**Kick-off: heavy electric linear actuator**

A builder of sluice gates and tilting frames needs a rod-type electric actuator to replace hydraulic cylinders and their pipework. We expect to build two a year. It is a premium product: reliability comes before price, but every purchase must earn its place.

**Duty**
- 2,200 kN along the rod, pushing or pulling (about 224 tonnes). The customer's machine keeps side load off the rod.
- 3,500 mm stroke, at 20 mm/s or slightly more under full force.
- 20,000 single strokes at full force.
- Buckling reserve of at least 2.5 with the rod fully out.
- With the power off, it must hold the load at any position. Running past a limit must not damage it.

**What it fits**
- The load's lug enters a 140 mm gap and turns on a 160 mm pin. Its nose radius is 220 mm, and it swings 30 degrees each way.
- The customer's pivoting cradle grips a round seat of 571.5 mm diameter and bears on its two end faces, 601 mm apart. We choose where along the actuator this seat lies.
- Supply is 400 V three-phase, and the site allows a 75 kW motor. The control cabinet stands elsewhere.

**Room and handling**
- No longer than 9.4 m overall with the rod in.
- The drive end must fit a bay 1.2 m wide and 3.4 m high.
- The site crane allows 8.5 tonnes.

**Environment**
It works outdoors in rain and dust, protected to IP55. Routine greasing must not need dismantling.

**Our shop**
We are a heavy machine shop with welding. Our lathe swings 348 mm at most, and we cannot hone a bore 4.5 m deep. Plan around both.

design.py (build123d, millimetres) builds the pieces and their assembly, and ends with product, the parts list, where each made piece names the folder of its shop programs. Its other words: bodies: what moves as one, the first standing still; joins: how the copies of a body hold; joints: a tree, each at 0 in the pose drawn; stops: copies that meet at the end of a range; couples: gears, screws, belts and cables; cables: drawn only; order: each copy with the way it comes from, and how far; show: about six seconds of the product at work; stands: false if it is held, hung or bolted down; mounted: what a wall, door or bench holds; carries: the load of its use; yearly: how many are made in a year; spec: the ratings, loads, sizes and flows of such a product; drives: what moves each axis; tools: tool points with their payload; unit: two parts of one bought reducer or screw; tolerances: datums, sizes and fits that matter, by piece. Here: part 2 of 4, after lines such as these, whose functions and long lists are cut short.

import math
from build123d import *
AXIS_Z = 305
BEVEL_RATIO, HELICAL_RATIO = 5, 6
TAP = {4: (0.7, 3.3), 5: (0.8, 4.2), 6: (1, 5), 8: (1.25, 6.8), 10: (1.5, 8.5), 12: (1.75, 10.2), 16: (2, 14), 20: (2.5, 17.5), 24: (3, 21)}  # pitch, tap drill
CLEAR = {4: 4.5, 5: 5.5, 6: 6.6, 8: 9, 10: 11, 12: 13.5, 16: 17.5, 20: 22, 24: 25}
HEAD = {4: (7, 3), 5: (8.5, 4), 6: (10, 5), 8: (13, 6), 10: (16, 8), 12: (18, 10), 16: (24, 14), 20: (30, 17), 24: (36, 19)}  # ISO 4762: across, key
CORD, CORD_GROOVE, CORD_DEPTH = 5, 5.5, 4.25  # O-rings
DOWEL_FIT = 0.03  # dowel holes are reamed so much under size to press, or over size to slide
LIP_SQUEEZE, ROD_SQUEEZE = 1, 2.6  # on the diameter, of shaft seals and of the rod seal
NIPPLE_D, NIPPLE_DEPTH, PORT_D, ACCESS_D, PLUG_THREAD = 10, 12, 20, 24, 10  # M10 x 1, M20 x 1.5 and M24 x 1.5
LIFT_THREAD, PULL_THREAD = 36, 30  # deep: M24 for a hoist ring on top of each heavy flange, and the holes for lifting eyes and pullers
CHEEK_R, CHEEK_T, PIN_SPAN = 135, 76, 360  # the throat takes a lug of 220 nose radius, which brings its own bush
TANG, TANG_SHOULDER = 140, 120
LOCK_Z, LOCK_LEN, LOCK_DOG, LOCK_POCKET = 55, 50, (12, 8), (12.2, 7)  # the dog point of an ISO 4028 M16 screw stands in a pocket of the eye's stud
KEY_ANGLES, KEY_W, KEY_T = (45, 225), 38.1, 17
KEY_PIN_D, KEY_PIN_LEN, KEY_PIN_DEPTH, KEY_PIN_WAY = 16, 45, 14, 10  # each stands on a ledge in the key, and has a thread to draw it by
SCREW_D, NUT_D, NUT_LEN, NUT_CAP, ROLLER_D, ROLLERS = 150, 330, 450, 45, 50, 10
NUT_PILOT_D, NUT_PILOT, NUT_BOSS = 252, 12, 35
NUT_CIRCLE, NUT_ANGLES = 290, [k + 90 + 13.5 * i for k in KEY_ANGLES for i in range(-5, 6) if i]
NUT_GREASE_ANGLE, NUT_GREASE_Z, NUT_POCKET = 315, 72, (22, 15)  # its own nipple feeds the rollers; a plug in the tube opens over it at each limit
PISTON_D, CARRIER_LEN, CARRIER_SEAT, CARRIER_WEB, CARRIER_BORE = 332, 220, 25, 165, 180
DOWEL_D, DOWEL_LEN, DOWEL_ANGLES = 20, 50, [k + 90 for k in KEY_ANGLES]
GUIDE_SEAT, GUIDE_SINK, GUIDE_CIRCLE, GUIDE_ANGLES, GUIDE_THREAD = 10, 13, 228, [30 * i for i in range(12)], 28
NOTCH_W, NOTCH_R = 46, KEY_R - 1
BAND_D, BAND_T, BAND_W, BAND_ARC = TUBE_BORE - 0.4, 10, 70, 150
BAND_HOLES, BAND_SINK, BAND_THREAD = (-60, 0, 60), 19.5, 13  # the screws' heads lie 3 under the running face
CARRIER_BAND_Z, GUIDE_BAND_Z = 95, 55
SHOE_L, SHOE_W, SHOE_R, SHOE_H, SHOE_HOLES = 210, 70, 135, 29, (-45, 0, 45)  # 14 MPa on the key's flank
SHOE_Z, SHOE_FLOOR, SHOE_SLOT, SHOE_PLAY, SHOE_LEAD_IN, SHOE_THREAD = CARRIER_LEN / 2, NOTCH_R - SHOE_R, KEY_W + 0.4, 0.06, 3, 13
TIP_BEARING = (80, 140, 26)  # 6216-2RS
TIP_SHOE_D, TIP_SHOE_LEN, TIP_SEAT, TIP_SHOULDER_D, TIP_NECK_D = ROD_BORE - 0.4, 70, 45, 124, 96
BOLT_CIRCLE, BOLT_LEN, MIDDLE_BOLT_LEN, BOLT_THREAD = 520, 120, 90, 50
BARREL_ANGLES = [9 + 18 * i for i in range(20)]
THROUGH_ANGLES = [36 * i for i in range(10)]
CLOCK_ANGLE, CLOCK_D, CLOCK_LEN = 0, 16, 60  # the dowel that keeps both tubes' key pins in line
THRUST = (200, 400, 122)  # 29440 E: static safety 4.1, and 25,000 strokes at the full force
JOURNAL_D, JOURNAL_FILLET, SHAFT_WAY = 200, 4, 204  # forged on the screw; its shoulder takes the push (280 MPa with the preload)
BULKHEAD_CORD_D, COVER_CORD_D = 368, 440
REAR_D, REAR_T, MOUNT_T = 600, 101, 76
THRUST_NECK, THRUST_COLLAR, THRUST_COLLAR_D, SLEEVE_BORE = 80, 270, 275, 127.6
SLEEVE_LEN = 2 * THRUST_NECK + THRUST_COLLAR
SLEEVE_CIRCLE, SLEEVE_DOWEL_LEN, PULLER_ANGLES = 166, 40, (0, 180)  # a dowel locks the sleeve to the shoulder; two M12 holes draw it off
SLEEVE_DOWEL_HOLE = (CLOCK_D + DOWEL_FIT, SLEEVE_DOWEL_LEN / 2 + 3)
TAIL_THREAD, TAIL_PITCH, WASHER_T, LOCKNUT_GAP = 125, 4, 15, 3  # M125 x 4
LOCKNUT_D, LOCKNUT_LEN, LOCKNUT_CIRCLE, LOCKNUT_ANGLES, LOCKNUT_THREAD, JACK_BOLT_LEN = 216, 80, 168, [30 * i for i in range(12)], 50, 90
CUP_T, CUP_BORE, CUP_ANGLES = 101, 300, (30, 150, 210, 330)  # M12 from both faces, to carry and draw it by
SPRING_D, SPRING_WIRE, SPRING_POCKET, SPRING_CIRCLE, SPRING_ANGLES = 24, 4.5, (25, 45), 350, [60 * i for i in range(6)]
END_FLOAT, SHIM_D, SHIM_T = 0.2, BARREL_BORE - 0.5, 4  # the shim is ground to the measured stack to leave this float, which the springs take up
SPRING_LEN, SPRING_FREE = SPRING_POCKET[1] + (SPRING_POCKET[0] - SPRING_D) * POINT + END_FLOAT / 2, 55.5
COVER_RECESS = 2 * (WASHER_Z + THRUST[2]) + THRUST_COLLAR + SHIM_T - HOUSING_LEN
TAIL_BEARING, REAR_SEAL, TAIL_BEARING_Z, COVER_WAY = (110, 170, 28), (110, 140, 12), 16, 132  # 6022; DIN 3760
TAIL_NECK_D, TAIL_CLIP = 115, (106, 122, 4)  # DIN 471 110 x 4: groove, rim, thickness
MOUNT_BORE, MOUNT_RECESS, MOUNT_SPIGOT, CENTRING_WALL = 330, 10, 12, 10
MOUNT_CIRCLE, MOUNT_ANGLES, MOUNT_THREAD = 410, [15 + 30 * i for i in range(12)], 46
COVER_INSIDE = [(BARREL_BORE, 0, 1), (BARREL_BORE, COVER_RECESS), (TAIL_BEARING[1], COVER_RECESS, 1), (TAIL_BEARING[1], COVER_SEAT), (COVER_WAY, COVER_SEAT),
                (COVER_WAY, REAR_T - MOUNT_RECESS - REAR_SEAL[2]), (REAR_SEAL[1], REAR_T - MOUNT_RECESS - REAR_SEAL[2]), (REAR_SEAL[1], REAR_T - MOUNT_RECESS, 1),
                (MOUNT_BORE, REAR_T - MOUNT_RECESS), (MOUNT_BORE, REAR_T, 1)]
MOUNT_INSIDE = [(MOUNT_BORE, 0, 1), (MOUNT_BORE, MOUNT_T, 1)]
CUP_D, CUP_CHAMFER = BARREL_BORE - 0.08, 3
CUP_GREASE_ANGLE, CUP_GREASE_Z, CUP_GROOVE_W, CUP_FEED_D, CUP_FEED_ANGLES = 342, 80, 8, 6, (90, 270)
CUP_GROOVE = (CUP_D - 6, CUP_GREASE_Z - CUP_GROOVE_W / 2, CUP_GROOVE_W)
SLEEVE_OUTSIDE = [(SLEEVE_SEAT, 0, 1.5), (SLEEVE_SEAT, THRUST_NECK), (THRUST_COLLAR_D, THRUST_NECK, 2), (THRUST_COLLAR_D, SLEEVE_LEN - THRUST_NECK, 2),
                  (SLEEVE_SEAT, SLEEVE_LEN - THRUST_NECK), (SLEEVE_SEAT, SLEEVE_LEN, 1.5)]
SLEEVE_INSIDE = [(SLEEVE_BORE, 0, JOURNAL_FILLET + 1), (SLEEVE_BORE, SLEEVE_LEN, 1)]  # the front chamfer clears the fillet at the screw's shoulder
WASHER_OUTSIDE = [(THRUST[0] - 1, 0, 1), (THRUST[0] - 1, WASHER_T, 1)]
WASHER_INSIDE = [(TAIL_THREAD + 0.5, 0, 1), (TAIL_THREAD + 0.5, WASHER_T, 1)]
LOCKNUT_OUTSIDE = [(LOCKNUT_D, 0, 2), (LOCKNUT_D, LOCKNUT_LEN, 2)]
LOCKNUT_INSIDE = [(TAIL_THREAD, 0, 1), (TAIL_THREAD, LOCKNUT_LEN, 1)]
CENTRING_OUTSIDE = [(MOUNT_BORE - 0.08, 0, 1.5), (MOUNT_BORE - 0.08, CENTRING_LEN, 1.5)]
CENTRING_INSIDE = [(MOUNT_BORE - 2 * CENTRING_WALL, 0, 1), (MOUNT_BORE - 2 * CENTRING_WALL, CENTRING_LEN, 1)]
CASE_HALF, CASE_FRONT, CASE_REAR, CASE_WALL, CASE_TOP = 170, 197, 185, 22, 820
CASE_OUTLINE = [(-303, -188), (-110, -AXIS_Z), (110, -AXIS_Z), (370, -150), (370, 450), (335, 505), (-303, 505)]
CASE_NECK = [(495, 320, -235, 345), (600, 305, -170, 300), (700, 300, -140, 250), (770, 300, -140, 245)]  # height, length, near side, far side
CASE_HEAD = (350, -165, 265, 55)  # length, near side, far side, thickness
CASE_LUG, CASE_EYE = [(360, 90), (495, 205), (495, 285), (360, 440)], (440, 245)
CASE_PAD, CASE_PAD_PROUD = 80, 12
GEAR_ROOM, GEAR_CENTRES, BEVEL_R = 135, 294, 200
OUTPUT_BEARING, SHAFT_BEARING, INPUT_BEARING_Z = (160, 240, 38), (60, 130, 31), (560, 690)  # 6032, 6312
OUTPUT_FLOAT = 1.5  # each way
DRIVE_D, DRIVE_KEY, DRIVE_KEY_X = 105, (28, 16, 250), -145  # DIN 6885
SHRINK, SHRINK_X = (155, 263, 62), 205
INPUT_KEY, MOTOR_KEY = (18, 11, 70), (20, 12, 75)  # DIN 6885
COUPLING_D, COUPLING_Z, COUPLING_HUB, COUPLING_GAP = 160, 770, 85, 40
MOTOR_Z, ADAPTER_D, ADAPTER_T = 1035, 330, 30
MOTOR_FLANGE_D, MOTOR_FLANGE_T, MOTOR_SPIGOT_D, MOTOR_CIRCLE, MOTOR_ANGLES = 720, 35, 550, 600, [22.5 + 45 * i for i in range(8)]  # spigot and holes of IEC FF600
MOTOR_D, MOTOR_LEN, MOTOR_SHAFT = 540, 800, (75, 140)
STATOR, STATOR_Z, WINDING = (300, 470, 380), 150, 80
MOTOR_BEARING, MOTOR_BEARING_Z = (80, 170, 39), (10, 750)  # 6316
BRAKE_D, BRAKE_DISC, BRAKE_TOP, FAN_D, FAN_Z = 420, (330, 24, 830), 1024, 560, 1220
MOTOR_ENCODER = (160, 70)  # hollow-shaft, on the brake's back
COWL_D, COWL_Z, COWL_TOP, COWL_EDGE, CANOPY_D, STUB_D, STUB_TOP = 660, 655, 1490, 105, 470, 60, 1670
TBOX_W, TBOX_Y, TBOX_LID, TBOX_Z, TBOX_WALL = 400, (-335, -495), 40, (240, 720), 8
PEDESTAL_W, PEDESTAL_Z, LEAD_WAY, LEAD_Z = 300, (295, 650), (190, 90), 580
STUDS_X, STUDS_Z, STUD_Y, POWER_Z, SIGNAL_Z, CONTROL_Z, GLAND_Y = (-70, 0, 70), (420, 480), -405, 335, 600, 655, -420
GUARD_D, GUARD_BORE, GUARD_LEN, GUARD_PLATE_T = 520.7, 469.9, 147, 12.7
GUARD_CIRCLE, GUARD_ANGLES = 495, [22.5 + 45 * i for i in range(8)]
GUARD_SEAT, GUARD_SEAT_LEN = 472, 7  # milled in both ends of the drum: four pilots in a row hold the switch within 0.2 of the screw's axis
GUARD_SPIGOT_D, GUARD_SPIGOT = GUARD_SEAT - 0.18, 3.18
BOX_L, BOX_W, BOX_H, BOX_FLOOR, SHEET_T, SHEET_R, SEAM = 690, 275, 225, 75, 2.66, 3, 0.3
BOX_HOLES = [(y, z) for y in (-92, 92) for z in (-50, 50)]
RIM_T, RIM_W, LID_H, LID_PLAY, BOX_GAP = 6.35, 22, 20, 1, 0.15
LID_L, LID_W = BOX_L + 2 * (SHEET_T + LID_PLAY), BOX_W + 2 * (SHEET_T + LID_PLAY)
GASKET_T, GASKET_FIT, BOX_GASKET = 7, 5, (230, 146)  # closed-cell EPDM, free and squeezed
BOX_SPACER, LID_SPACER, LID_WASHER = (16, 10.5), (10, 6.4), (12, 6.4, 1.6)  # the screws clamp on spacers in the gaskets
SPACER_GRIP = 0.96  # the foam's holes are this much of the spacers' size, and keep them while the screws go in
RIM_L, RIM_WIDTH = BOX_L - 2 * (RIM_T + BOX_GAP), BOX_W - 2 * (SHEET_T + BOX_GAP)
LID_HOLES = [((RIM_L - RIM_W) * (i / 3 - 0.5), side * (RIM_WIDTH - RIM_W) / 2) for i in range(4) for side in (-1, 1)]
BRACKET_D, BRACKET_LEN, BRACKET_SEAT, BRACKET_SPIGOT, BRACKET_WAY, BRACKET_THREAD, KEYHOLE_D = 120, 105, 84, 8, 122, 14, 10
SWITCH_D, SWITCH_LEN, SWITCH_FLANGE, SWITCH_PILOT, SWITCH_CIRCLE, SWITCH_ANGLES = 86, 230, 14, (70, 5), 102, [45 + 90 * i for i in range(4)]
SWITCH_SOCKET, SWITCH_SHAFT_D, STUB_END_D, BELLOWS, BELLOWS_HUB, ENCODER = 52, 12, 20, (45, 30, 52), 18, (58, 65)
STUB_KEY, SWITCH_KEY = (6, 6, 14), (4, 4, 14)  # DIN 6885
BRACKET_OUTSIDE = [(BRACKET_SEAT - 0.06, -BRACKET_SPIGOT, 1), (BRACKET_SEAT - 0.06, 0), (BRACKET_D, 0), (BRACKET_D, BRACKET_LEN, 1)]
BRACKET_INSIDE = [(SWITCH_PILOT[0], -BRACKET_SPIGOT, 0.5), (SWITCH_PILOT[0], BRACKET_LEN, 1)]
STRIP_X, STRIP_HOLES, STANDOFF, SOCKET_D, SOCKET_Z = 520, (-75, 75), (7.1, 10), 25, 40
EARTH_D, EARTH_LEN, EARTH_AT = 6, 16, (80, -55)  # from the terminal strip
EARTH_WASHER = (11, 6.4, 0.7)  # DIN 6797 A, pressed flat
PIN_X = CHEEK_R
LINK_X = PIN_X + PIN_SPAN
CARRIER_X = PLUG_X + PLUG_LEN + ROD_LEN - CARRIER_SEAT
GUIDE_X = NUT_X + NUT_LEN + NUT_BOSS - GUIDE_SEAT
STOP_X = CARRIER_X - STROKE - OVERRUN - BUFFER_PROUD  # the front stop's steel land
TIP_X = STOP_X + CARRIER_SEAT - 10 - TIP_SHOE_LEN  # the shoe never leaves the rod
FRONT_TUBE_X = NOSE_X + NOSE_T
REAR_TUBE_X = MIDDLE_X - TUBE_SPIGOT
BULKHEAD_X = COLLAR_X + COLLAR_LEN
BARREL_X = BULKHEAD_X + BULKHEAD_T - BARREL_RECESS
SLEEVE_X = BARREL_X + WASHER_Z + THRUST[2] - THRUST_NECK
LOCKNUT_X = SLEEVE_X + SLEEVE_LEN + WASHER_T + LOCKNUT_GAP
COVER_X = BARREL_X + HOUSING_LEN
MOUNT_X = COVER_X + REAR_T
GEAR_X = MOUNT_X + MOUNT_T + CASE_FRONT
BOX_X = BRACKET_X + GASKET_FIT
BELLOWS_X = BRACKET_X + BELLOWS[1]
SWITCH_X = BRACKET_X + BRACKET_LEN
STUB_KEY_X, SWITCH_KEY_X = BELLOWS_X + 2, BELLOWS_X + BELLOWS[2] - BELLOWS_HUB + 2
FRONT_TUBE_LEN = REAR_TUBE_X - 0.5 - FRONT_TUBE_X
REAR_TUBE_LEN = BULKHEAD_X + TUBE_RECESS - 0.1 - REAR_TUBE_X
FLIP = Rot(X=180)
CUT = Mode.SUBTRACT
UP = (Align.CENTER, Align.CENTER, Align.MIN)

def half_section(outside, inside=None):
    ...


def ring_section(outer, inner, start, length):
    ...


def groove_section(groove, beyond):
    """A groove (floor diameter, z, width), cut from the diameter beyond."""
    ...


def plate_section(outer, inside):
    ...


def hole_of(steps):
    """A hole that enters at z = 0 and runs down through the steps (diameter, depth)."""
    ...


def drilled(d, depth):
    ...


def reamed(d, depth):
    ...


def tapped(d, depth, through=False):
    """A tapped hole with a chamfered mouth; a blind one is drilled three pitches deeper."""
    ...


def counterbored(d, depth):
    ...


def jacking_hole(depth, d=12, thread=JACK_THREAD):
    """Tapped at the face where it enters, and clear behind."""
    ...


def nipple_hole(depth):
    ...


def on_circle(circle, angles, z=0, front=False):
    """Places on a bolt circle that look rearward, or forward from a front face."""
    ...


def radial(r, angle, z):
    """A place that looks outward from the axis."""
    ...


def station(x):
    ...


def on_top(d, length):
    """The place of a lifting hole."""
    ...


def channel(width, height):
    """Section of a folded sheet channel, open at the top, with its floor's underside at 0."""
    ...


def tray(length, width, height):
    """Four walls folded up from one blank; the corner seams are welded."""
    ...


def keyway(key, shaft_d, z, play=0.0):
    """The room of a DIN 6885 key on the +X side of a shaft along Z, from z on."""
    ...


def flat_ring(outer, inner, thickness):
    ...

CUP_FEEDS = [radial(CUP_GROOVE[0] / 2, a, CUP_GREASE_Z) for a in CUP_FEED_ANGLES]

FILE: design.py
def make_bearing_cover():
    with BuildPart() as cover:
        revolve(plate_section(REAR_D, COVER_INSIDE), Axis.Z)
        revolve(ring_section(COVER_CORD_D + CORD_GROOVE, COVER_CORD_D - CORD_GROOVE, 0, CORD_DEPTH), Axis.Z, mode=CUT)
        with Locations(*on_circle(BOLT_CIRCLE, BARREL_ANGLES, REAR_T)):
            add(counterbored(24, REAR_T), mode=CUT)
        with Locations(*on_circle(BOLT_CIRCLE, THROUGH_ANGLES)):
            Hole(CLEAR[20] / 2)
        with Locations(on_top(REAR_D, REAR_T)):
            add(tapped(24, LIFT_THREAD), mode=CUT)
    return cover.part


def make_gearbox_flange():
    with BuildPart() as flange:
        revolve(plate_section(REAR_D, MOUNT_INSIDE), Axis.Z)
        with Locations(*on_circle(MOUNT_CIRCLE, MOUNT_ANGLES, front=True)):
            add(counterbored(20, MOUNT_T), mode=CUT)
        with Locations(*on_circle(BOLT_CIRCLE, THROUGH_ANGLES, front=True)):
            add(hole_of([(21, 0), (20, 0.5), (20, MOUNT_THREAD), (TAP[20][1], MOUNT_THREAD), (TAP[20][1], MOUNT_T + 1)]), mode=CUT)
        with Locations(on_top(REAR_D, MOUNT_T)):
            add(tapped(24, LIFT_THREAD), mode=CUT)
    return flange.part


def make_bearing_cup():
    with BuildPart() as cup:
        revolve(half_section([(CUP_D, 0, CUP_CHAMFER), (CUP_D, CUP_T, CUP_CHAMFER)], [(CUP_BORE, 0), (CUP_BORE, CUP_T)]), Axis.Z)
        revolve(groove_section(CUP_GROOVE, CUP_D + 2), Axis.Z, mode=CUT)
        with Locations(*CUP_FEEDS):
            Hole(CUP_FEED_D / 2, (CUP_D - CUP_BORE) / 2)
        with Locations(*on_circle(SPRING_CIRCLE, SPRING_ANGLES, CUP_T)):
            add(drilled(*SPRING_POCKET), mode=CUT)
        with Locations(*on_circle(SPRING_CIRCLE, CUP_ANGLES, CUP_T), *on_circle(SPRING_CIRCLE, CUP_ANGLES, front=True)):
            add(tapped(12, PULL_THREAD, through=True), mode=CUT)
            Hole(TAP[12][1] / 2)
    return cup.part


def make_preload_spring():  # keeps the unloaded bearing's rollers on their races
    return flat_ring(SPRING_D, SPRING_D - 2 * SPRING_WIRE, SPRING_LEN)


def make_thrust_sleeve():
    with BuildPart() as sleeve:
        revolve(half_section(SLEEVE_OUTSIDE, SLEEVE_INSIDE), Axis.Z)
        with Locations(*on_circle(SLEEVE_CIRCLE, [CLOCK_ANGLE], front=True)):
            add(reamed(*SLEEVE_DOWEL_HOLE), mode=CUT)
        with Locations(*on_circle(SLEEVE_CIRCLE, PULLER_ANGLES, SLEEVE_LEN), on_top(THRUST_COLLAR_D, SLEEVE_LEN)):
            add(tapped(12, PULL_THREAD), mode=CUT)
    return sleeve.part


def make_thrust_washer():
    with BuildPart() as washer:
        revolve(half_section(WASHER_OUTSIDE, WASHER_INSIDE), Axis.Z)
    return washer.part


def make_locknut():
    with BuildPart() as nut:
        revolve(half_section(LOCKNUT_OUTSIDE, LOCKNUT_INSIDE), Axis.Z)
        with Locations(*on_circle(LOCKNUT_CIRCLE, LOCKNUT_ANGLES, front=True)):
            add(jacking_hole(LOCKNUT_LEN, 20, LOCKNUT_THREAD), mode=CUT)
    return nut.part


def make_shim():
    return flat_ring(SHIM_D, CUP_BORE, SHIM_T)


def make_centring_sleeve():
    with BuildPart() as sleeve:
        revolve(half_section(CENTRING_OUTSIDE, CENTRING_INSIDE), Axis.Z)
    return sleeve.part


# ---------------------------------------------------------------- guard and rear box

def make_guard_drum():
    with BuildPart() as drum:
        revolve(ring_section(GUARD_D, GUARD_BORE, 0, GUARD_LEN), Axis.Z)
        with Locations((0, 0, 0), (0, 0, GUARD_LEN)):
            Cylinder(GUARD_SEAT / 2, 2 * GUARD_SEAT_LEN, mode=CUT)
        with Locations(*on_circle(GUARD_CIRCLE, GUARD_ANGLES)):
            Hole(CLEAR[12] / 2)
    return drum.part


def make_guard_plate():
    with BuildPart() as plate:
        revolve(half_section([(GUARD_SPIGOT_D, -GUARD_SPIGOT, 0.5), (GUARD_SPIGOT_D, 0), (GUARD_D, 0), (GUARD_D, GUARD_PLATE_T)],
                             [(BRACKET_SEAT, -GUARD_SPIGOT), (BRACKET_SEAT, GUARD_PLATE_T)]), Axis.Z)
        with Locations(*on_circle(GUARD_CIRCLE, GUARD_ANGLES)):
            Hole(CLEAR[12] / 2)
        with Locations(*on_circle(SWITCH_CIRCLE, SWITCH_ANGLES)):
            Hole(CLEAR[6] / 2)
        with Locations(*[(y, z, GUARD_PLATE_T) for y, z in BOX_HOLES]):
            add(tapped(10, GUARD_PLATE_T + GUARD_SPIGOT + 1, through=True), mode=CUT)
    return plate.part


def make_box_gasket():
    with BuildPart() as gasket:
        with BuildSketch():
            RectangleRounded(*BOX_GASKET, 10)
            Circle(BRACKET_WAY / 2, mode=CUT)
            with Locations(*BOX_HOLES):
                Circle(SPACER_GRIP * BOX_SPACER[0] / 2, mode=CUT)
        extrude(amount=GASKET_T)
    return gasket.part


def make_rear_box():
    with BuildPart() as box:
        extrude(Plane.YZ * channel(BOX_W, BOX_H), BOX_L / 2, both=True)
        with Locations(*[(STRIP_X - BOX_L / 2, y) for y in STRIP_HOLES]):
            Hole(STANDOFF[0] / 2, 5)
        with Locations((STRIP_X - BOX_L / 2 + EARTH_AT[0], EARTH_AT[1])):
            Hole(EARTH_D / 2, 5)
    return box.part


def box_end_outline():
    """About the screw's axis; it is welded into the folded channel."""
    with BuildSketch() as outline:
        with Locations((0, BOX_H - BOX_FLOOR)):
            Rectangle(RIM_WIDTH, BOX_H - SHEET_T - BOX_GAP, align=(Align.CENTER, Align.MAX))
        fillet(outline.vertices().group_by(Axis.Y)[0], SHEET_R)
    return outline.sketch


def make_box_front():
    with BuildPart() as front:
        extrude(box_end_outline(), RIM_T)
        Hole(BRACKET_WAY / 2)
        with Locations(*BOX_HOLES):
            Hole(CLEAR[10] / 2)
    return front.part


def make_box_end():
    with BuildPart() as end:
        extrude(box_end_outline(), RIM_T)
        with Locations((0, SOCKET_Z)):
            Hole(SOCKET_D / 2 + 0.25)
    return end.part


def rim_outline():
    with BuildSketch() as frame:
        RectangleRounded(RIM_L, RIM_WIDTH, 2)
        RectangleRounded(RIM_L - 2 * RIM_W, RIM_WIDTH - 2 * RIM_W, 10, mode=CUT)
    return frame.sketch


def make_box_rim():
    with BuildPart() as rim:
        extrude(rim_outline(), RIM_T)
        with Locations(*[(x, y, RIM_T) for x, y in LID_HOLES]):
            Hole(3)
    return rim.part


def make_lid_gasket():
    with BuildPart() as gasket:
        extrude(rim_outline(), GASKET_T)
        with Locations(*LID_HOLES):
            Hole(SPACER_GRIP * LID_SPACER[0] / 2)
    return gasket.part


def make_box_lid():
    with BuildPart() as lid:
        add(tray(LID_L, LID_W, LID_H))
        with Locations(*LID_HOLES):
            Hole(CLEAR[6] / 2, 5)
    return lid.part


BRACKET_HOLES = on_circle(SWITCH_CIRCLE, SWITCH_ANGLES, front=True) + on_circle(SWITCH_CIRCLE, SWITCH_ANGLES, BRACKET_LEN)
KEYHOLE = radial(BRACKET_D / 2, 90, BELLOWS[1] + BELLOWS_HUB / 2)  # over the coupling's front set screw


def make_switch_bracket():  # a lantern round the coupling
    with BuildPart() as bracket:
        revolve(half_section(BRACKET_OUTSIDE, BRACKET_INSIDE), Axis.Z)
        with Locations(*BRACKET_HOLES):
            add(tapped(6, BRACKET_THREAD), mode=CUT)
        with Locations(KEYHOLE):
            Hole(KEYHOLE_D / 2, BRACKET_D / 2)
    return bracket.part


# ---------------------------------------------------------------- bought: roller screw

SCREW_X = TIP_X + 7
TAIL_THREAD_X = (LOCKNUT_X - 30, LOCKNUT_X + LOCKNUT_LEN + 6)
NUT_NIPPLE = radial(NUT_D / 2 - NUT_POCKET[1], NUT_GREASE_ANGLE, NUT_GREASE_Z)


def make_roller_screw():  # threaded from 45 beyond the nut's furthest place to the journal; the thread is not drawn
    seat, tail, shank = TIP_X + TIP_SEAT, COVER_X + TAIL_BEARING_Z, SLEEVE_BORE - 0.05
    thread, stub = STOP_X + CARRIER_LEN - NUT_PILOT - 45, GEAR_X + SHRINK_X + SHRINK[2] + 3
    steps = [(TIP_BEARING[0] + 0.02, SCREW_X, 2), (TIP_BEARING[0] + 0.02, seat), (TIP_NECK_D, seat), (TIP_NECK_D, thread), (SCREW_D, thread, 4),
             (SCREW_D, BULKHEAD_X), (JOURNAL_D, BULKHEAD_X + 60), (JOURNAL_D, SLEEVE_X, 2), (shank, SLEEVE_X), (shank, TAIL_THREAD_X[0] - 5),
             (TAIL_THREAD, TAIL_THREAD_X[0]), (TAIL_THREAD, TAIL_THREAD_X[1], 2), (TAIL_NECK_D, TAIL_THREAD_X[1]), (TAIL_NECK_D, tail),
             (TAIL_BEARING[0] + 0.02, tail), (TAIL_BEARING[0] + 0.02, MOUNT_X, 2), (DRIVE_D - 0.03, MOUNT_X), (DRIVE_D - 0.03, stub, 2),
             (STUB_END_D, stub), (STUB_END_D, BELLOWS_X + BELLOWS_HUB, 1)]
    with BuildPart() as screw:
        revolve(half_section([(d, x - SCREW_X, *c) for d, x, *c in steps]), Axis.Z)
        fillet(screw.edges().filter_by(GeomType.CIRCLE).sort_by_distance((0, 0, SLEEVE_X - SCREW_X))[0], JOURNAL_FILLET)
        with Locations(*on_circle(SLEEVE_CIRCLE, [CLOCK_ANGLE], SLEEVE_X - SCREW_X)):
            add(reamed(CLOCK_D - DOWEL_FIT, SLEEVE_DOWEL_LEN / 2), mode=CUT)
        revolve(groove_section((76.5, seat - TIP_BEARING[2] - 2.65 - SCREW_X, 2.65), 82), Axis.Z, mode=CUT)  # DIN 471 80 x 2.5
        revolve(groove_section((TAIL_CLIP[0], tail + TAIL_BEARING[2] - SCREW_X, TAIL_CLIP[2] + 0.15), TAIL_CLIP[1]), Axis.Z, mode=CUT)
        add(keyway(DRIVE_KEY, DRIVE_D, GEAR_X + DRIVE_KEY_X - SCREW_X), mode=CUT)
        add(keyway(STUB_KEY, STUB_END_D, STUB_KEY_X - SCREW_X), mode=CUT)
    return screw.part


def make_roller_nut():
    bore, race, pilot, end = SCREW_D + 0.4, SCREW_D + 2 * ROLLER_D, NUT_PILOT_D - 0.05, NUT_LEN + NUT_BOSS
    with BuildPart() as nut:
        revolve(half_section([(pilot, -NUT_PILOT, 1), (pilot, 0), (NUT_D, 0, 1), (NUT_D, NUT_LEN, 1), (pilot, NUT_LEN), (pilot, end, 1)],
                             [(bore, -NUT_PILOT), (bore, NUT_CAP), (race, NUT_CAP), (race, NUT_LEN - NUT_CAP), (bore, NUT_LEN - NUT_CAP), (bore, end)]), Axis.Z)
        with Locations(*[radial(NOTCH_R, a, NUT_LEN / 2) for a in KEY_ANGLES]):
            Box(NUT_LEN + 2, NOTCH_W, 30, align=UP, mode=CUT)
        with Locations(*on_circle(NUT_CIRCLE, NUT_ANGLES)):
            Hole(CLEAR[20] / 2)
        with Locations(*on_circle(NUT_CIRCLE, DOWEL_ANGLES)):
            Hole(DOWEL_D / 2 + 0.02, DOWEL_LEN / 2 + 3)
        with Locations(*on_circle(GUIDE_CIRCLE, GUIDE_ANGLES, end)):
            Hole(6, GUIDE_THREAD)
        with Locations(NUT_NIPPLE):  # the lubrication hole opens among the rollers
            Cylinder(NUT_POCKET[0] / 2, NUT_POCKET[1], align=UP, mode=CUT)
            add(nipple_hole((NUT_D - race) / 2), mode=CUT)
    return nut.part


def make_roller_set():
    race = SCREW_D + 2 * ROLLER_D
    with BuildPart() as rollers:
        for z in (NUT_CAP, NUT_LEN - NUT_CAP - 14):  # the two carrier rings
            revolve(ring_section(race - 20, SCREW_D + 20, z, 14), Axis.Z)
        with Locations((0, 0, NUT_LEN / 2)), PolarLocations((SCREW_D + ROLLER_D) / 2 + 0.02, ROLLERS):
            Cylinder(ROLLER_D / 2 - 0.06, NUT_LEN - 2 * NUT_CAP - 36)
            Cylinder(10, NUT_LEN - 2 * NUT_CAP - 20)
    return rollers.part


# ---------------------------------------------------------------- bought: bearings, seals and small parts

def ball_sizes(size):
    bore, outer, _ = size
    return (bore + outer) / 4, 0.14 * (outer - bore), 0.15 * (outer - bore)  # pitch radius, ring wall, ball radius


def make_inner_ring(size):
    pitch, wall, ball = ball_sizes(size)
    with BuildPart() as ring:
        revolve(half_section([(size[0] + 2 * wall, 0), (size[0] + 2 * wall, size[2])], [(size[0], 0, 1.2), (size[0], size[2], 1.2)]), Axis.Z)
        with Locations((0, 0, size[2] / 2)), PolarLocations(pitch, int(2 * pitch / ball)):
            Sphere(ball - 0.03)
    return ring.part


def make_outer_ring(size):
    pitch, wall, ball = ball_sizes(size)
    with BuildPart() as ring:
        revolve(half_section([(size[1], 0, 1.2), (size[1], size[2], 1.2)], [(size[1] - 2 * wall, 0), (size[1] - 2 * wall, size[2])]), Axis.Z)
        with Locations((0, 0, size[2] / 2)):
            Torus(pitch, ball + 0.03, mode=CUT)
    return ring.part


def make_unit_bearing(size):
    """A ball bearing inside the gearbox or the motor, as one piece."""
    pitch, wall, ball = ball_sizes(size)
    with BuildPart() as bearing:
        revolve(ring_section(size[0] + 2 * wall, size[0] + 0.06, 0, size[2]), Axis.Z)
        revolve(ring_section(size[1], size[1] - 2 * wall, 0, size[2]), Axis.Z)
        with Locations((0, 0, size[2] / 2)), PolarLocations(pitch, int(2 * pitch / ball)):
            Sphere(ball)
    return bearing.part


RACE = Vector(165, 35), 41  # the middle of the thrust bearing's housing race, and its slope
RACE_ALONG = Vector(math.cos(math.radians(RACE[1])), math.sin(math.radians(RACE[1])))
RACE_ACROSS = Vector(-RACE_ALONG.Y, RACE_ALONG.X)


def race_corner(along, across):
    p = RACE[0] + RACE_ALONG * along + RACE_ACROSS * across
    return 2 * p.X, p.Y


def make_housing_washer():
    low, high = race_corner(-34, 0), race_corner(34, 0)
    with BuildPart() as washer:
        revolve(half_section([(THRUST[1], 0, 3), (THRUST[1], high[1])], [(low[0], 0), low, high]), Axis.Z)
    return washer.part


def make_shaft_washer():
    low, high, middle = race_corner(-34, 49), race_corner(34, 49), race_corner(0, 25.05)
    with BuildPart() as washer:
        revolve(half_section([low, high, (350, high[1]), (350, THRUST[2])], [(THRUST[0], low[1]), (THRUST[0], THRUST[2], 3)]), Axis.Z)
        with PolarLocations(0, 14), Locations(Pos(middle[0] / 2, 0, middle[1]) * Rot(Y=90 - RACE[1])):
            Cylinder(25, 60)
    return washer.part


def make_lip_seal(size, squeeze=LIP_SQUEEZE):
    """With its lip as it is before the shaft spreads it."""
    shaft, outer, width = size
    bore = shaft - squeeze
    with BuildPart() as seal:
        revolve(half_section([(outer, 0, 0.8), (outer, width), (outer - 5, width), (outer - 5, 3), (shaft + 7, 3), (shaft + 5, width - 2)],
                             [(shaft + 4, 0), (bore, width - 4), (bore, width - 2)]), Axis.Z)
    return seal.part


def make_circlip(groove_d, free_d, thickness):
    """DIN 471 or 472: from the groove's floor to its free edge, open over 16 degrees."""
    with BuildPart() as clip:
        revolve(Rot(Z=98) * ring_section(max(groove_d, free_d), min(groove_d, free_d), 0, thickness), Axis.Z, 344)
    return clip.part


def make_o_ring(mean_d):
    with BuildPart() as ring:
        Torus(mean_d / 2, CORD / 2)
    return ring.part


def make_parallel_key(key, shaft_d):
    return keyway(key, shaft_d, 0)

def make_cap_screw(d, length):
    across, key = HEAD[d]
    with BuildPart() as screw:
        revolve(half_section([(d, -length, 0.6), (d, 0), (across, 0), (across, d, d / 10)]), Axis.Z)
        with BuildSketch(Plane.XY.offset(d)):
            RegularPolygon(key / 2, 6, major_radius=False)
        extrude(amount=-0.55 * d, mode=CUT)
    return screw.part


def make_countersunk_screw(d, length):
    with BuildPart() as screw:
        revolve(half_section([(d, -length, d / 10), (d, -0.62 * d), (2.24 * d, 0)]), Axis.Z)
        with BuildSketch():
            RegularPolygon(d / 3, 6, major_radius=False)
        extrude(amount=-0.4 * d, mode=CUT)
    return screw.part


def make_set_screw(d, length):
    with BuildPart() as screw:
        revolve(half_section([(d, -length, 0.6), (d, 0)]), Axis.Z)
        with BuildSketch():
            RegularPolygon(d / 4, 6, major_radius=False)
        extrude(amount=-0.39 * length, mode=CUT)
    return screw.part


def make_dog_screw():
    dog, long = LOCK_DOG
    with BuildPart() as screw:
        revolve(half_section([(dog, -LOCK_LEN), (dog, long - LOCK_LEN), (16, long - LOCK_LEN, 0.6), (16, 0)]), Axis.Z)
        extrude(hexagon(8), -10, mode=CUT)
    return screw.part


def make_jack_bolt():
    with BuildPart() as bolt:
        revolve(half_section([(20, -JACK_BOLT_LEN, 0.6), (20, 0)]), Axis.Z)
        extrude(hexagon(30), 12.5)
    return bolt.part


def make_dowel(d, length):
    with BuildPart() as dowel:
        revolve(half_section([(d, 0, d / 10), (d, length, d / 10)]), Axis.Z)
    return dowel.part


def make_key_pin():
    with BuildPart() as pin:
        add(make_dowel(KEY_PIN_D, KEY_PIN_LEN))
        with Locations((0, 0, KEY_PIN_LEN)):
            add(tapped(8, 16), mode=CUT)
    return pin.part


def hexagon(across, z=0):
    with BuildSketch(Plane.XY.offset(z)) as outline:
        RegularPolygon(across / 2, 6, major_radius=False)
    return outline.sketch


def make_grease_nipple():
    with BuildPart() as nipple:
        revolve(half_section([(NIPPLE_D, -6, 0.5), (NIPPLE_D, 4), (5, 6), (5, 8), (6.5, 9.5), (6.5, 11), (3.5, 13)]), Axis.Z)
        extrude(hexagon(11), 4)
        Hole(1)
    return nipple.part


def make_breather():
    with BuildPart() as breather:
        revolve(half_section([(PORT_D, -14, 1), (PORT_D, 14), (50, 14, 2), (50, 56, 5)]), Axis.Z)
        extrude(hexagon(27), 10)
        Hole(6, 50)
        with Locations(*[radial(25, a, 44) for a in (0, 90)]):
            Hole(3, 60)
    return breather.part


def make_taper_plug(d):
    with BuildPart() as plug:
        revolve(half_section([(d, -PLUG_THREAD, 1), (d, 0)]), Axis.Z)
        extrude(hexagon(d / 2), -5, mode=CUT)
    return plug.part


# ---------------------------------------------------------------- bought: gearbox and coupling

def along_x(x, z=0):
    return Pos(x, 0, z) * Location(Plane.YZ)


def neck_room():  # the oil room goes on up the neck, round the tube that holds the input bearings
    with BuildPart() as room:
        for z, long, y0, y1 in CASE_NECK[:-1]:
            with BuildSketch(Plane.XY.offset(z - CASE_WALL)), Locations((0, (y0 + y1) / 2)):
                RectangleRounded(long - 3 * CASE_WALL, y1 - y0 - 3 * CASE_WALL, 45)
        loft()
        Cylinder(SHAFT_BEARING[1] / 2 + CASE_WALL, CASE_TOP, align=UP, mode=CUT)
    return room.part


def make_gearbox_case():
    length, near, far, thickness = CASE_HEAD
    with BuildPart() as case:
        with BuildSketch(Plane.YZ) as outline:
            Polygon(*CASE_OUTLINE, align=None)
            fillet(outline.vertices(), 30)
        extrude(amount=CASE_HALF, both=True)
        fillet(case.faces().filter_by(Axis.X).edges(), 10)
        for side in (-1, 1):  # sunk panels between the rim and the ribs, front and rear
            with BuildSketch(Plane.YZ.offset(side * CASE_HALF)):
                add(offset(outline.sketch_local, -45, mode=Mode.PRIVATE))
                with Locations((-150, 300), (170, 300)):
                    Rectangle(36, 500, mode=CUT)
            extrude(amount=-side * 14, mode=CUT)
        for z, long, y0, y1 in CASE_NECK:
            with BuildSketch(Plane.XY.offset(z)), Locations((0, (y0 + y1) / 2)):
                RectangleRounded(long, y1 - y0, 70)
        loft()
        with BuildSketch(Plane.XY.offset(CASE_TOP)), Locations((0, (near + far) / 2)):
            RectangleRounded(length, far - near, 50)
        extrude(amount=-thickness)
        with Locations((0, (near + far) / 2, CASE_TOP)), GridLocations(length - 70, far - near - 70, 2, 2):
            Cylinder(32, 150, align=(Align.CENTER, Align.CENTER, Align.MAX))
            add(extrude(hexagon(30), 13, mode=Mode.PRIVATE))
        with BuildSketch(Plane.XY.offset(CASE_OUTLINE[-1][1] + CASE_PAD_PROUD)):  # machined pads on the near corners
            with Locations((0, CASE_OUTLINE[-1][0] + CASE_PAD / 2)), GridLocations(2 * CASE_HALF - CASE_PAD, 0, 2, 1):
                RectangleRounded(CASE_PAD + 4, CASE_PAD + 4, 12)
        extrude(amount=-50)
        for side in (-1, 1):  # lifting lugs
            with BuildSketch(Plane.YZ.offset(side * (CASE_HALF - 12))) as lug:
                Polygon(*CASE_LUG, align=None)
                fillet(lug.vertices().group_by(Axis.X)[-1], 45)
                with Locations(CASE_EYE):
                    Circle(22, mode=CUT)
            extrude(amount=-side * 60)
        with Locations(along_x(0)):  # mounting boss and spigot in front, boss and spigot for the guard behind
            add(revolve(half_section([(MOUNT_BORE - 0.06, -CASE_FRONT - MOUNT_SPIGOT, 1.5), (MOUNT_BORE - 0.06, -CASE_FRONT), (470, -CASE_FRONT, 3), (470, 0),
                                      (GUARD_D + 10, 0), (GUARD_D + 10, CASE_REAR, 3), (GUARD_SEAT - 0.08, CASE_REAR), (GUARD_SEAT - 0.08, CASE_REAR + GUARD_SEAT_LEN - 1, 1.5)]), Axis.Z, mode=Mode.PRIVATE))
        with Locations(along_x(0, GEAR_CENTRES)):  # the countershaft's covers
            Cylinder(95, 2 * CASE_HALF + 24)
        with Locations(*[Pos(0, CASE_OUTLINE[3][0], z) * Rot(X=-90) for z in (-90, 60, 400)]):  # drain, level and filler plugs
            add(extrude(hexagon(36), 14, mode=Mode.PRIVATE))
        with BuildSketch(Plane.YZ):  # the oil room
            add(offset(outline.sketch_local, -CASE_WALL, mode=Mode.PRIVATE))
            with Locations((0, GEAR_CENTRES)):
                Circle(BEVEL_R + 14)
        extrude(amount=GEAR_ROOM, both=True, mode=CUT)
        add(neck_room(), mode=CUT)
        for z, size, room in ((0, OUTPUT_BEARING, OUTPUT_FLOAT), (GEAR_CENTRES, SHAFT_BEARING, 0)):
            with Locations(along_x(0, z)):
                Cylinder(size[1] / 2, 2 * (GEAR_ROOM + size[2] + room), mode=CUT)
        with Locations(along_x(0)):
            Cylinder(OUTPUT_BEARING[0] / 2 + 0.3, 500, mode=CUT)
        with Locations((0, 0, CASE_TOP)):
            add(hole_of([(COUPLING_D + 60, CASE_TOP - COUPLING_Z + 20), (SHAFT_BEARING[0] + 11, CASE_TOP - COUPLING_Z + 20),
                         (SHAFT_BEARING[0] + 11, CASE_TOP - INPUT_BEARING_Z[1] - SHAFT_BEARING[2]), (SHAFT_BEARING[1], CASE_TOP - INPUT_BEARING_Z[1] - SHAFT_BEARING[2]),
                         (SHAFT_BEARING[1], CASE_TOP - 470)]), mode=CUT)
        with Locations(along_x(-CASE_FRONT)), Locations(*on_circle(MOUNT_CIRCLE, MOUNT_ANGLES)):
            Hole(10, 42)
        with Locations(along_x(CASE_REAR)), Locations(*on_circle(GUARD_CIRCLE, GUARD_ANGLES)):
            Hole(6, 28)
    return case.part


def make_motor_adapter():
    below = MOTOR_Z - ADAPTER_T
    with BuildPart() as adapter:
        revolve(half_section([(ADAPTER_D, CASE_TOP), (ADAPTER_D, CASE_TOP + 70), (MOTOR_SPIGOT_D + 30, below), (MOTOR_FLANGE_D, below, 4), (MOTOR_FLANGE_D, MOTOR_Z, 1)],
                             [(ADAPTER_D - 50, CASE_TOP), (ADAPTER_D - 50, CASE_TOP + 80), (MOTOR_SPIGOT_D - 20, below + 8), (MOTOR_SPIGOT_D - 20, MOTOR_Z - 7),
                              (MOTOR_SPIGOT_D, MOTOR_Z - 7), (MOTOR_SPIGOT_D, MOTOR_Z, 1)]), Axis.Z)
        with Locations(*on_circle(MOTOR_CIRCLE, MOTOR_ANGLES, MOTOR_Z)):
            Hole(10, ADAPTER_T + 1)
    return adapter.part


def make_output_wheel():
    wheel, d = 2 * GEAR_CENTRES * HELICAL_RATIO / (HELICAL_RATIO + 1) - 0.5, OUTPUT_BEARING[0]
    end = SHRINK_X + SHRINK[2] + 3
    with BuildPart() as output:
        revolve(half_section([(d, -CASE_FRONT), (d, -GEAR_ROOM + 0.1), (d + 18, -GEAR_ROOM + 0.1), (d + 18, 15), (wheel, 15, 3), (wheel, 125, 3), (d + 18, 125), (d + 18, GEAR_ROOM - 0.1),
                              (d, GEAR_ROOM - 0.1), (d, SHRINK_X), (SHRINK[0], SHRINK_X), (SHRINK[0], end, 1)], [(DRIVE_D, -CASE_FRONT, 2), (DRIVE_D, end, 1)]), Axis.Z)
        for z in (15, 90):
            revolve(ring_section(wheel - 80, d + 70, z, 35), Axis.Z, mode=CUT)
        with Locations((DRIVE_D / 2, 0, -CASE_FRONT)):
            Box(0.8 * DRIVE_KEY[1] + 0.6, DRIVE_KEY[0] + 0.04, CASE_FRONT + DRIVE_KEY_X + DRIVE_KEY[2] + 20, align=UP, mode=CUT)
    return output.part


def make_countershaft():
    pinion, d, cone = 2 * GEAR_CENTRES / (HELICAL_RATIO + 1) - 0.5, SHAFT_BEARING[0], BEVEL_R / BEVEL_RATIO + 0.5
    end = GEAR_ROOM + SHAFT_BEARING[2] - 1
    with BuildPart() as shaft:
        revolve(half_section([(d, -end, 1), (d, -GEAR_ROOM + 0.1), (d + 14, -GEAR_ROOM + 0.1), (d + 14, -110), (130, -110), (130, -75), (2 * BEVEL_R - 16, -75), (2 * BEVEL_R, -cone),
                              (1.4 * BEVEL_R, -0.7 * cone - 0.2), (1.4 * BEVEL_R - 10, -48), (d + 14, -48), (d + 14, 10), (pinion, 10), (pinion, 130), (d + 14, 130),
                              (d + 14, GEAR_ROOM - 0.1), (d, GEAR_ROOM - 0.1), (d, end, 1)]), Axis.Z)
    return shaft.part


def make_input_shaft():
    d, cone, top = SHAFT_BEARING[0], 2 * BEVEL_R / BEVEL_RATIO, GEAR_CENTRES + BEVEL_R
    with BuildPart() as shaft:
        revolve(half_section([(0.7 * cone, top - 0.3 * BEVEL_R), (cone, top), (d + 12, top + 8), (d + 12, INPUT_BEARING_Z[0] - 0.1), (d, INPUT_BEARING_Z[0] - 0.1),
                              (d, INPUT_BEARING_Z[1] + SHAFT_BEARING[2] + 0.1), (d + 10, INPUT_BEARING_Z[1] + SHAFT_BEARING[2] + 0.1), (d + 10, COUPLING_Z),
                              (d - 0.02, COUPLING_Z), (d - 0.02, COUPLING_Z + COUPLING_HUB, 2)]), Axis.Z)
        add(keyway(INPUT_KEY, d, COUPLING_Z + 7), mode=CUT)
    return shaft.part


def make_shrink_disc():
    with BuildPart() as disc:
        revolve(half_section([(SHRINK[1], 0, 2), (SHRINK[1], 24), (SHRINK[0] + 30, 24), (SHRINK[0] + 30, 28), (SHRINK[1], 28), (SHRINK[1], SHRINK[2] - 10, 2)],
                             [(SHRINK[0], 0, 1), (SHRINK[0], SHRINK[2] - 10)]), Axis.Z)
        with PolarLocations(105, 12):
            Cylinder(6, SHRINK[2] - 10, align=UP)
            add(extrude(hexagon(18, SHRINK[2] - 10), 10, mode=Mode.PRIVATE))
    return disc.part


def jaw_section():
    return ring_section(COUPLING_D, 84, COUPLING_HUB, COUPLING_GAP - 4)


def coupling_hub(bore, key):
    with BuildPart() as hub:
        revolve(half_section([(125, 0, 2), (125, COUPLING_HUB - 25), (COUPLING_D, COUPLING_HUB - 25, 2), (COUPLING_D, COUPLING_HUB)], [(bore, 0, 1.5), (bore, COUPLING_HUB)]), Axis.Z)
        for k in range(4):
            revolve(Rot(Z=90 * k + 10) * jaw_section(), Axis.Z, 25)
        with Locations((bore / 2, 0, 0)):
            Box(0.8 * key[1] + 0.6, key[0] + 0.04, COUPLING_HUB, align=UP, mode=CUT)
    return hub.part


def make_gearbox_hub():
    return coupling_hub(SHAFT_BEARING[0], INPUT_KEY)


def make_motor_hub():
    with BuildPart() as hub:
        add(coupling_hub(MOTOR_SHAFT[0], MOTOR_KEY))
        with Locations(radial(62.5, 0, 30)):
            Hole(5, 25)
    return hub.part


def make_spider():
    with BuildPart() as spider:
        revolve(ring_section(83, 60, 0, COUPLING_GAP - 8), Axis.Z)
        for k in range(8):
            revolve(Rot(Z=45 * k - 10) * ring_section(COUPLING_D - 2, 80, 0, COUPLING_GAP - 8), Axis.Z, 20)
    return spider.part


# ---------------------------------------------------------------- bought: brake motor

def make_motor_frame():
    seat, top = MOTOR_BEARING[1], MOTOR_BEARING_Z[1] + MOTOR_BEARING[2]
    with BuildPart() as frame:
        revolve(half_section([(MOTOR_SPIGOT_D - 0.08, -6, 1.5), (MOTOR_SPIGOT_D - 0.08, 0), (MOTOR_FLANGE_D, 0, 1), (MOTOR_FLANGE_D, MOTOR_FLANGE_T, 4),
                              (MOTOR_D, MOTOR_FLANGE_T, 10), (MOTOR_D, MOTOR_LEN, 15)],
                             [(MOTOR_BEARING[0] + 1, -6), (MOTOR_BEARING[0] + 1, MOTOR_BEARING_Z[0]), (seat, MOTOR_BEARING_Z[0]), (seat, 55), (seat + 50, 55), (seat + 90, 25),
                              (STATOR[1], 25), (STATOR[1], MOTOR_LEN - 30), (seat + 90, MOTOR_LEN - 30), (seat + 50, MOTOR_BEARING_Z[1] - 5), (seat, MOTOR_BEARING_Z[1] - 5),
                              (seat, top), (MOTOR_BEARING[0] + 1, top), (MOTOR_BEARING[0] + 1, MOTOR_LEN)]), Axis.Z)
        with Locations(*on_circle(MOTOR_CIRCLE, MOTOR_ANGLES, MOTOR_FLANGE_T)):
            add(counterbored(20, MOTOR_FLANGE_T), mode=CUT)
        with Locations(*[radial(MOTOR_D / 2 - 10, a, COWL_Z + 60) for a in range(45, 360, 90)]):  # lugs for the cowl
            Cylinder(22, (COWL_D - MOTOR_D) / 2 + 6.3, align=UP)
        with Locations(Pos(0, TBOX_Y[0], sum(PEDESTAL_Z) / 2) * Rot(X=-90)):
            add(pedestal())
        with Locations((0, TBOX_Y[0], LEAD_Z)):  # the leads' way to the winding
            Box(LEAD_WAY[0], 280, LEAD_WAY[1], mode=CUT)
        with Locations((-60, TBOX_Y[0] + 38, PEDESTAL_Z[1])):  # and to the brake
            Hole(12, 40)
    return frame.part


def pedestal():
    with BuildPart() as block:
        with BuildSketch():
            RectangleRounded(PEDESTAL_W, PEDESTAL_Z[1] - PEDESTAL_Z[0], 20)
        extrude(amount=-TBOX_Y[0] - 200)
        with Locations(Pos(Z=-TBOX_Y[0]) * Rot(X=90)):
            Cylinder(STATOR[1] / 2 + 5, 500, mode=CUT)
    return block.part


def make_motor_stator():
    bore, outer, length = STATOR
    with BuildPart() as stator:
        revolve(half_section([(outer - 50, -WINDING, 18), (outer - 50, 0), (outer, 0), (outer, length), (outer - 50, length), (outer - 50, length + WINDING, 18)],
                             [(bore + 16, -WINDING, 12), (bore + 16, 0), (bore, 0), (bore, length), (bore + 16, length), (bore + 16, length + WINDING, 12)]), Axis.Z)
    return stator.part


def make_motor_rotor():
    d, core, (low, high) = MOTOR_BEARING[0], STATOR[0] - 2, MOTOR_BEARING_Z
    with BuildPart() as rotor:
        revolve(half_section([(MOTOR_SHAFT[0] - 0.02, -MOTOR_SHAFT[1], 2), (MOTOR_SHAFT[0] - 0.02, -MOTOR_SHAFT[1] + COUPLING_HUB), (d, -MOTOR_SHAFT[1] + COUPLING_HUB),
                              (d, low + MOTOR_BEARING[2] + 0.1), (d + 18, low + MOTOR_BEARING[2] + 0.1), (d + 18, STATOR_Z - 35), (core - 20, STATOR_Z - 35, 5), (core - 20, STATOR_Z), (core, STATOR_Z),
                              (core, STATOR_Z + STATOR[2]), (core - 20, STATOR_Z + STATOR[2]), (core - 20, STATOR_Z + STATOR[2] + 35, 5), (d + 18, STATOR_Z + STATOR[2] + 35),
                              (d + 18, high - 0.1), (d, high - 0.1), (d, MOTOR_LEN + 10), (70, MOTOR_LEN + 10), (70, COWL_TOP - 40), (STUB_D, COWL_TOP - 40), (STUB_D, STUB_TOP, 3)]), Axis.Z)
        add(keyway(MOTOR_KEY, MOTOR_SHAFT[0], -MOTOR_SHAFT[1] + 5), mode=CUT)
    return rotor.part


def make_brake_body():  # springs press the armature on the disc until the coil lifts it
    disc, thick, z = BRAKE_DISC
    with BuildPart() as brake:
        revolve(half_section([(BRAKE_D, MOTOR_LEN), (BRAKE_D, z + thick + 28), (BRAKE_D - 30, z + thick + 28), (BRAKE_D - 30, z + thick + 31), (BRAKE_D, z + thick + 31), (BRAKE_D, BRAKE_TOP, 8)],
                             [(130, MOTOR_LEN), (130, z - 0.3), (disc + 10, z - 0.3), (disc + 10, z + thick + 0.3), (130, z + thick + 0.3), (130, BRAKE_TOP)]), Axis.Z)
        with Locations(radial(BRAKE_D / 2 - 10, 255, z + thick + 100)):  # lead box with the release switch
            Box(70, 80, 45, align=UP)
    return brake.part


def make_brake_disc():
    disc, thick, z = BRAKE_DISC
    with BuildPart() as rotor:
        revolve(half_section([(115, z - 15), (115, z), (disc, z), (disc, z + thick), (115, z + thick), (115, z + thick + 40)], [(70, z - 15), (70, z + thick + 40)]), Axis.Z)
    return rotor.part


def make_motor_encoder():
    d, height = MOTOR_ENCODER
    with BuildPart() as encoder:
        revolve(half_section([(d + 30, 0), (d + 30, 5), (d, 5), (d, height, 4)], [(70.06, 0), (70.06, height)]), Axis.Z)
        with Locations(radial(d / 2 - 5, 270, height / 2)):  # keyed M12 socket and plug
            Cylinder(8, 40, align=UP)
    return encoder.part


def make_fan():
    with BuildPart() as fan:
        revolve(half_section([(FAN_D, FAN_Z), (FAN_D, FAN_Z + 6), (130, FAN_Z + 50), (130, FAN_Z + 130)], [(70, FAN_Z), (70, FAN_Z + 130)]), Axis.Z)
        with Locations((0, 0, FAN_Z + 2)), PolarLocations(FAN_D / 4 + 40, 9):
            Box(FAN_D / 2 - 90, 5, 150, align=UP)
    return fan.part


def make_cowl():
    with BuildPart() as cowl:
        with BuildSketch(Plane.XZ) as section:
            for inset, mode in ((0, Mode.ADD), (3, CUT)):
                with BuildSketch(mode=mode) as skin:
                    Polygon((0, COWL_Z), (COWL_D / 2 - inset, COWL_Z), (COWL_D / 2 - inset, COWL_TOP - inset), (0, COWL_TOP - inset), align=None)
                    fillet(skin.vertices().group_by(Axis.Y)[-1].sort_by(Axis.X)[-1], COWL_EDGE - inset)
        revolve(axis=Axis.Z)
        with Locations((0, 0, COWL_TOP)):  # air comes in under the canopy
            Hole(CANOPY_D / 2 - 45, 10)
            with PolarLocations(CANOPY_D / 2 - 28, 8):
                Cylinder(10, 14, align=UP)
        revolve(half_section([(CANOPY_D, COWL_TOP + 10), (CANOPY_D, COWL_TOP + 16, 3), (130, COWL_TOP + 16), (130, COWL_TOP + 24, 3)],
                             [(STUB_D + 4, COWL_TOP + 10), (STUB_D + 4, COWL_TOP + 24)]), Axis.Z)
    return cowl.part


def terminal_outline(y, inset=0):
    with BuildSketch(Plane.XZ.offset(-y)) as outline:
        with Locations((0, sum(TBOX_Z) / 2)):
            RectangleRounded(TBOX_W - 2 * inset, TBOX_Z[1] - TBOX_Z[0] - 2 * inset, 50 - inset)
    return outline.sketch


def make_terminal_box():
    back, front = TBOX_Y
    with BuildPart() as box:
        extrude(terminal_outline(back), back - front)
        extrude(terminal_outline(back - TBOX_WALL, TBOX_WALL), back - front, mode=CUT)
        with Locations((0, back, LEAD_Z)):
            Box(LEAD_WAY[0], 40, LEAD_WAY[1], mode=CUT)
        for z, across, bore in ((POWER_Z, 75, 38), (SIGNAL_Z, 24, 9), (CONTROL_Z, 30, 13)):  # M63, M20 and M25 cable glands
            with Locations(Pos(TBOX_W / 2, GLAND_Y, z) * Rot(Y=90)):
                add(extrude(hexagon(across), across * 0.45, mode=Mode.PRIVATE))
                Hole(bore / 2, 40)
        with Locations(Pos(-130, back - TBOX_WALL, POWER_Z - 25) * Rot(X=90)):  # earth stud
            Cylinder(6, 55, align=UP)
    return box.part


def make_terminal_lid():
    with BuildPart() as lid:
        extrude(terminal_outline(TBOX_Y[1]), TBOX_LID)
        chamfer(lid.faces().sort_by(Axis.Y)[0].edges(), 24)
        extrude(terminal_outline(TBOX_Y[1], TBOX_WALL), 12, mode=CUT)
    return lid.part


def make_terminal_board():
    back = TBOX_Y[0] - TBOX_WALL
    with BuildPart() as board:
        with Locations(Pos(0, back, sum(STUDS_Z) / 2) * Rot(X=90)):
            Box(220, 120, 32, align=UP)
        with Locations(*[Pos(x, back, z) * Rot(X=90) for x in STUDS_X for z in STUDS_Z]):
            Cylinder(6, back - STUD_Y + 12, align=UP)
            add(extrude(hexagon(19, 32), 20, mode=Mode.PRIVATE))
        with Locations(*[Pos(x, back, sum(STUDS_Z) / 2) * Rot(X=90) for x in STUDS_X]):  # delta links
            Box(16, STUDS_Z[1] - STUDS_Z[0], 36, align=UP)
    return board.part


def make_terminal_block(ways):
    with BuildPart() as block:
        Box(8 * ways, 42, 40, align=UP)
        with Locations((0, 0, 40)), GridLocations(8, 24, ways, 2):
            Hole(2.5, 8)
    return block.part


def make_rectifier():
    with BuildPart() as rectifier:
        Box(70, 45, 28, align=UP)
        with Locations((0, -14, 28)):
            Box(48, 14, 12, align=UP)
    return rectifier.part


# ---------------------------------------------------------------- bought: limit switch, encoder and wiring

def make_cam_switch():
    pilot, deep = SWITCH_PILOT
    with BuildPart() as switch:
        revolve(half_section([(pilot - 0.04, -deep, 0.5), (pilot - 0.04, 0), (BRACKET_D, 0), (BRACKET_D, SWITCH_FLANGE, 1), (SWITCH_D, SWITCH_FLANGE), (SWITCH_D, SWITCH_LEN, 2)]), Axis.Z)
        with Locations(*[(0, SWITCH_D / 2, 108 + 28 * k) for k in range(4)]):  # two working and two overtravel contacts
            Box(50, 36, 20)
        with Locations((0, SWITCH_SOCKET, SWITCH_LEN - 28)):  # keyed M12 socket and plug
            Cylinder(8, 45, align=UP)
        Hole(SWITCH_SHAFT_D / 2 + 0.03)
        with Locations(*on_circle(SWITCH_CIRCLE, SWITCH_ANGLES)):
            Hole(CLEAR[6] / 2, SWITCH_FLANGE + 1)
    return switch.part


def make_encoder():
    with BuildPart() as encoder:
        revolve(half_section([(ENCODER[0] + 14, 0), (ENCODER[0] + 14, 6), (ENCODER[0], 6), (ENCODER[0], ENCODER[1], 2)],
                             [(SWITCH_SHAFT_D + 0.06, 0), (SWITCH_SHAFT_D + 0.06, 32), (0, 32), (0, ENCODER[1])]), Axis.Z)
        with Locations((0, 0, ENCODER[1])):  # keyed M12 socket and plug
            Cylinder(8, 35, align=UP)
    return encoder.part


def make_switch_shaft():
    start, collar = BELLOWS_X + BELLOWS[2] - BELLOWS_HUB - SWITCH_X, -SWITCH_PILOT[1] - 0.1
    with BuildPart() as shaft:
        revolve(half_section([(SWITCH_SHAFT_D, start, 0.5), (SWITCH_SHAFT_D, collar - 4), (20, collar - 4), (20, collar), (SWITCH_SHAFT_D, collar),
                              (SWITCH_SHAFT_D, SWITCH_LEN + 30, 0.5)]), Axis.Z)
        add(keyway(SWITCH_KEY, SWITCH_SHAFT_D, SWITCH_KEY_X - SWITCH_X), mode=CUT)
    return shaft.part


def make_bellows_coupling():
    (d, _, length), hub = BELLOWS, BELLOWS_HUB
    folds = [corner for k in range(4) for corner in ((d - 12, hub + 4 * k), (d - 2, hub + 2 + 4 * k))]
    with BuildPart() as coupling:
        revolve(half_section([(d, 0, 1), (d, hub), *folds, (d - 12, length - hub), (d, length - hub), (d, length, 1)],
                             [(STUB_END_D, 0, 0.5), (STUB_END_D, hub), (d - 16, hub), (d - 16, length - hub), (SWITCH_SHAFT_D, length - hub), (SWITCH_SHAFT_D, length, 0.5)]), Axis.Z)
        for bore, key, z in ((STUB_END_D, STUB_KEY, 0), (SWITCH_SHAFT_D, SWITCH_KEY, length - hub)):
            with Locations((bore / 2, 0, z)):
                Box(0.8 * key[1] + 0.6, key[0] + 0.04, hub, align=UP, mode=CUT)
            with Locations(radial(d / 2, 90, z + hub / 2)):
                Hole(3, d / 2)
    return coupling.part


def make_terminal_strip():
    with BuildPart() as strip:
        Box(35, STRIP_HOLES[1] * 2 + 20, 3, align=UP)  # on a 35 mm rail
        add(Pos(Z=3) * Rot(Z=90) * make_terminal_block(16))
        with Locations(*[(0, y) for y in STRIP_HOLES]):
            Hole(CLEAR[4] / 2)
    return strip.part


def make_standoff():
    return flat_ring(STANDOFF[0], 4, STANDOFF[1])


def make_earth_stud():
    with BuildPart() as stud:
        revolve(half_section([(EARTH_D, 0), (EARTH_D, EARTH_LEN, 0.6)]), Axis.Z)
    return stud.part


def make_earth_washer():
    outer, bore, thickness = EARTH_WASHER
    with BuildPart() as washer:
        with BuildSketch():
            Circle(outer / 2)
            Circle(bore / 2, mode=CUT)
            with PolarLocations(outer / 2, 8):
                Rectangle(2, 1.6, mode=CUT)
        extrude(amount=thickness)
    return washer.part


def make_earth_nut():
    with BuildPart() as nut:
        extrude(hexagon(10), 5.2)
        Hole(EARTH_D / 2)
    return nut.part


def make_signal_socket():
    with BuildPart() as socket:
        revolve(half_section([(SOCKET_D, -14, 0.5), (SOCKET_D, 0), (33, 0), (33, 4), (23, 4), (23, 22, 0.5)], [(0, -14), (0, 8), (19, 8), (19, 22)]), Axis.Z)
        with Locations((0, 9, 8)):  # keying rib
            Box(2, 2, 12, align=UP)
    return socket.part


def make_socket_nut():
    with BuildPart() as nut:
        extrude(hexagon(30), 4)
        Hole(SOCKET_D / 2)
    return nut.part


# ---------------------------------------------------------------- places

AT_GEARBOX = Pos(GEAR_X, 0, AXIS_Z)
AT_MOTOR = Pos(GEAR_X, 0, AXIS_Z + MOTOR_Z)
AT_BOX = Pos(BOX_X + BOX_L / 2, 0, AXIS_Z - BOX_FLOOR)
AT_STRIP = Pos(BOX_X + STRIP_X, 0, AXIS_Z - BOX_FLOOR)
NEAR_CHEEK = Pos(PIN_X, -TANG / 2, AXIS_Z) * Rot(X=90)
FAR_CHEEK = Pos(PIN_X, TANG / 2, AXIS_Z) * Rot(X=-90)
NEAR_KEEPER = NEAR_CHEEK * Pos(Z=CHEEK_T)
FAR_KEEPER = FAR_CHEEK * Pos(PIN_SPAN, 0, CHEEK_T) * Rot(Z=180)
PINS = [Pos(PIN_X, TANG / 2 + CHEEK_T, AXIS_Z) * Rot(X=90), Pos(LINK_X, -TANG / 2 - CHEEK_T, AXIS_Z) * Rot(X=-90) * Rot(Z=180)]
TUBES = [(FRONT_TUBE_X, FRONT_TUBE_LEN), (REAR_TUBE_X, REAR_TUBE_LEN)]
FRONT_CUP = station(BARREL_X)
REAR_CUP = station(COVER_X + COVER_RECESS - SHIM_T) * FLIP
PISTONS = [(station(CARRIER_X), CARRIER_BAND_Z), (station(GUIDE_X), GUIDE_BAND_Z)]
SHOES = [station(CARRIER_X) * radial(SHOE_R, a, SHOE_Z) for a in KEY_ANGLES]
BAND_HEAD_R = BAND_D / 2 - (BAND_SINK - 2.24 * 6) / 2
TIP_BEARING_X = TIP_X + TIP_SEAT - TIP_BEARING[2]
TAIL_BEARING_X = COVER_X + TAIL_BEARING_Z
HUB_TOP = COUPLING_Z + 2 * COUPLING_HUB + COUPLING_GAP
LID_Z = BOX_H + GASKET_FIT + SHEET_T
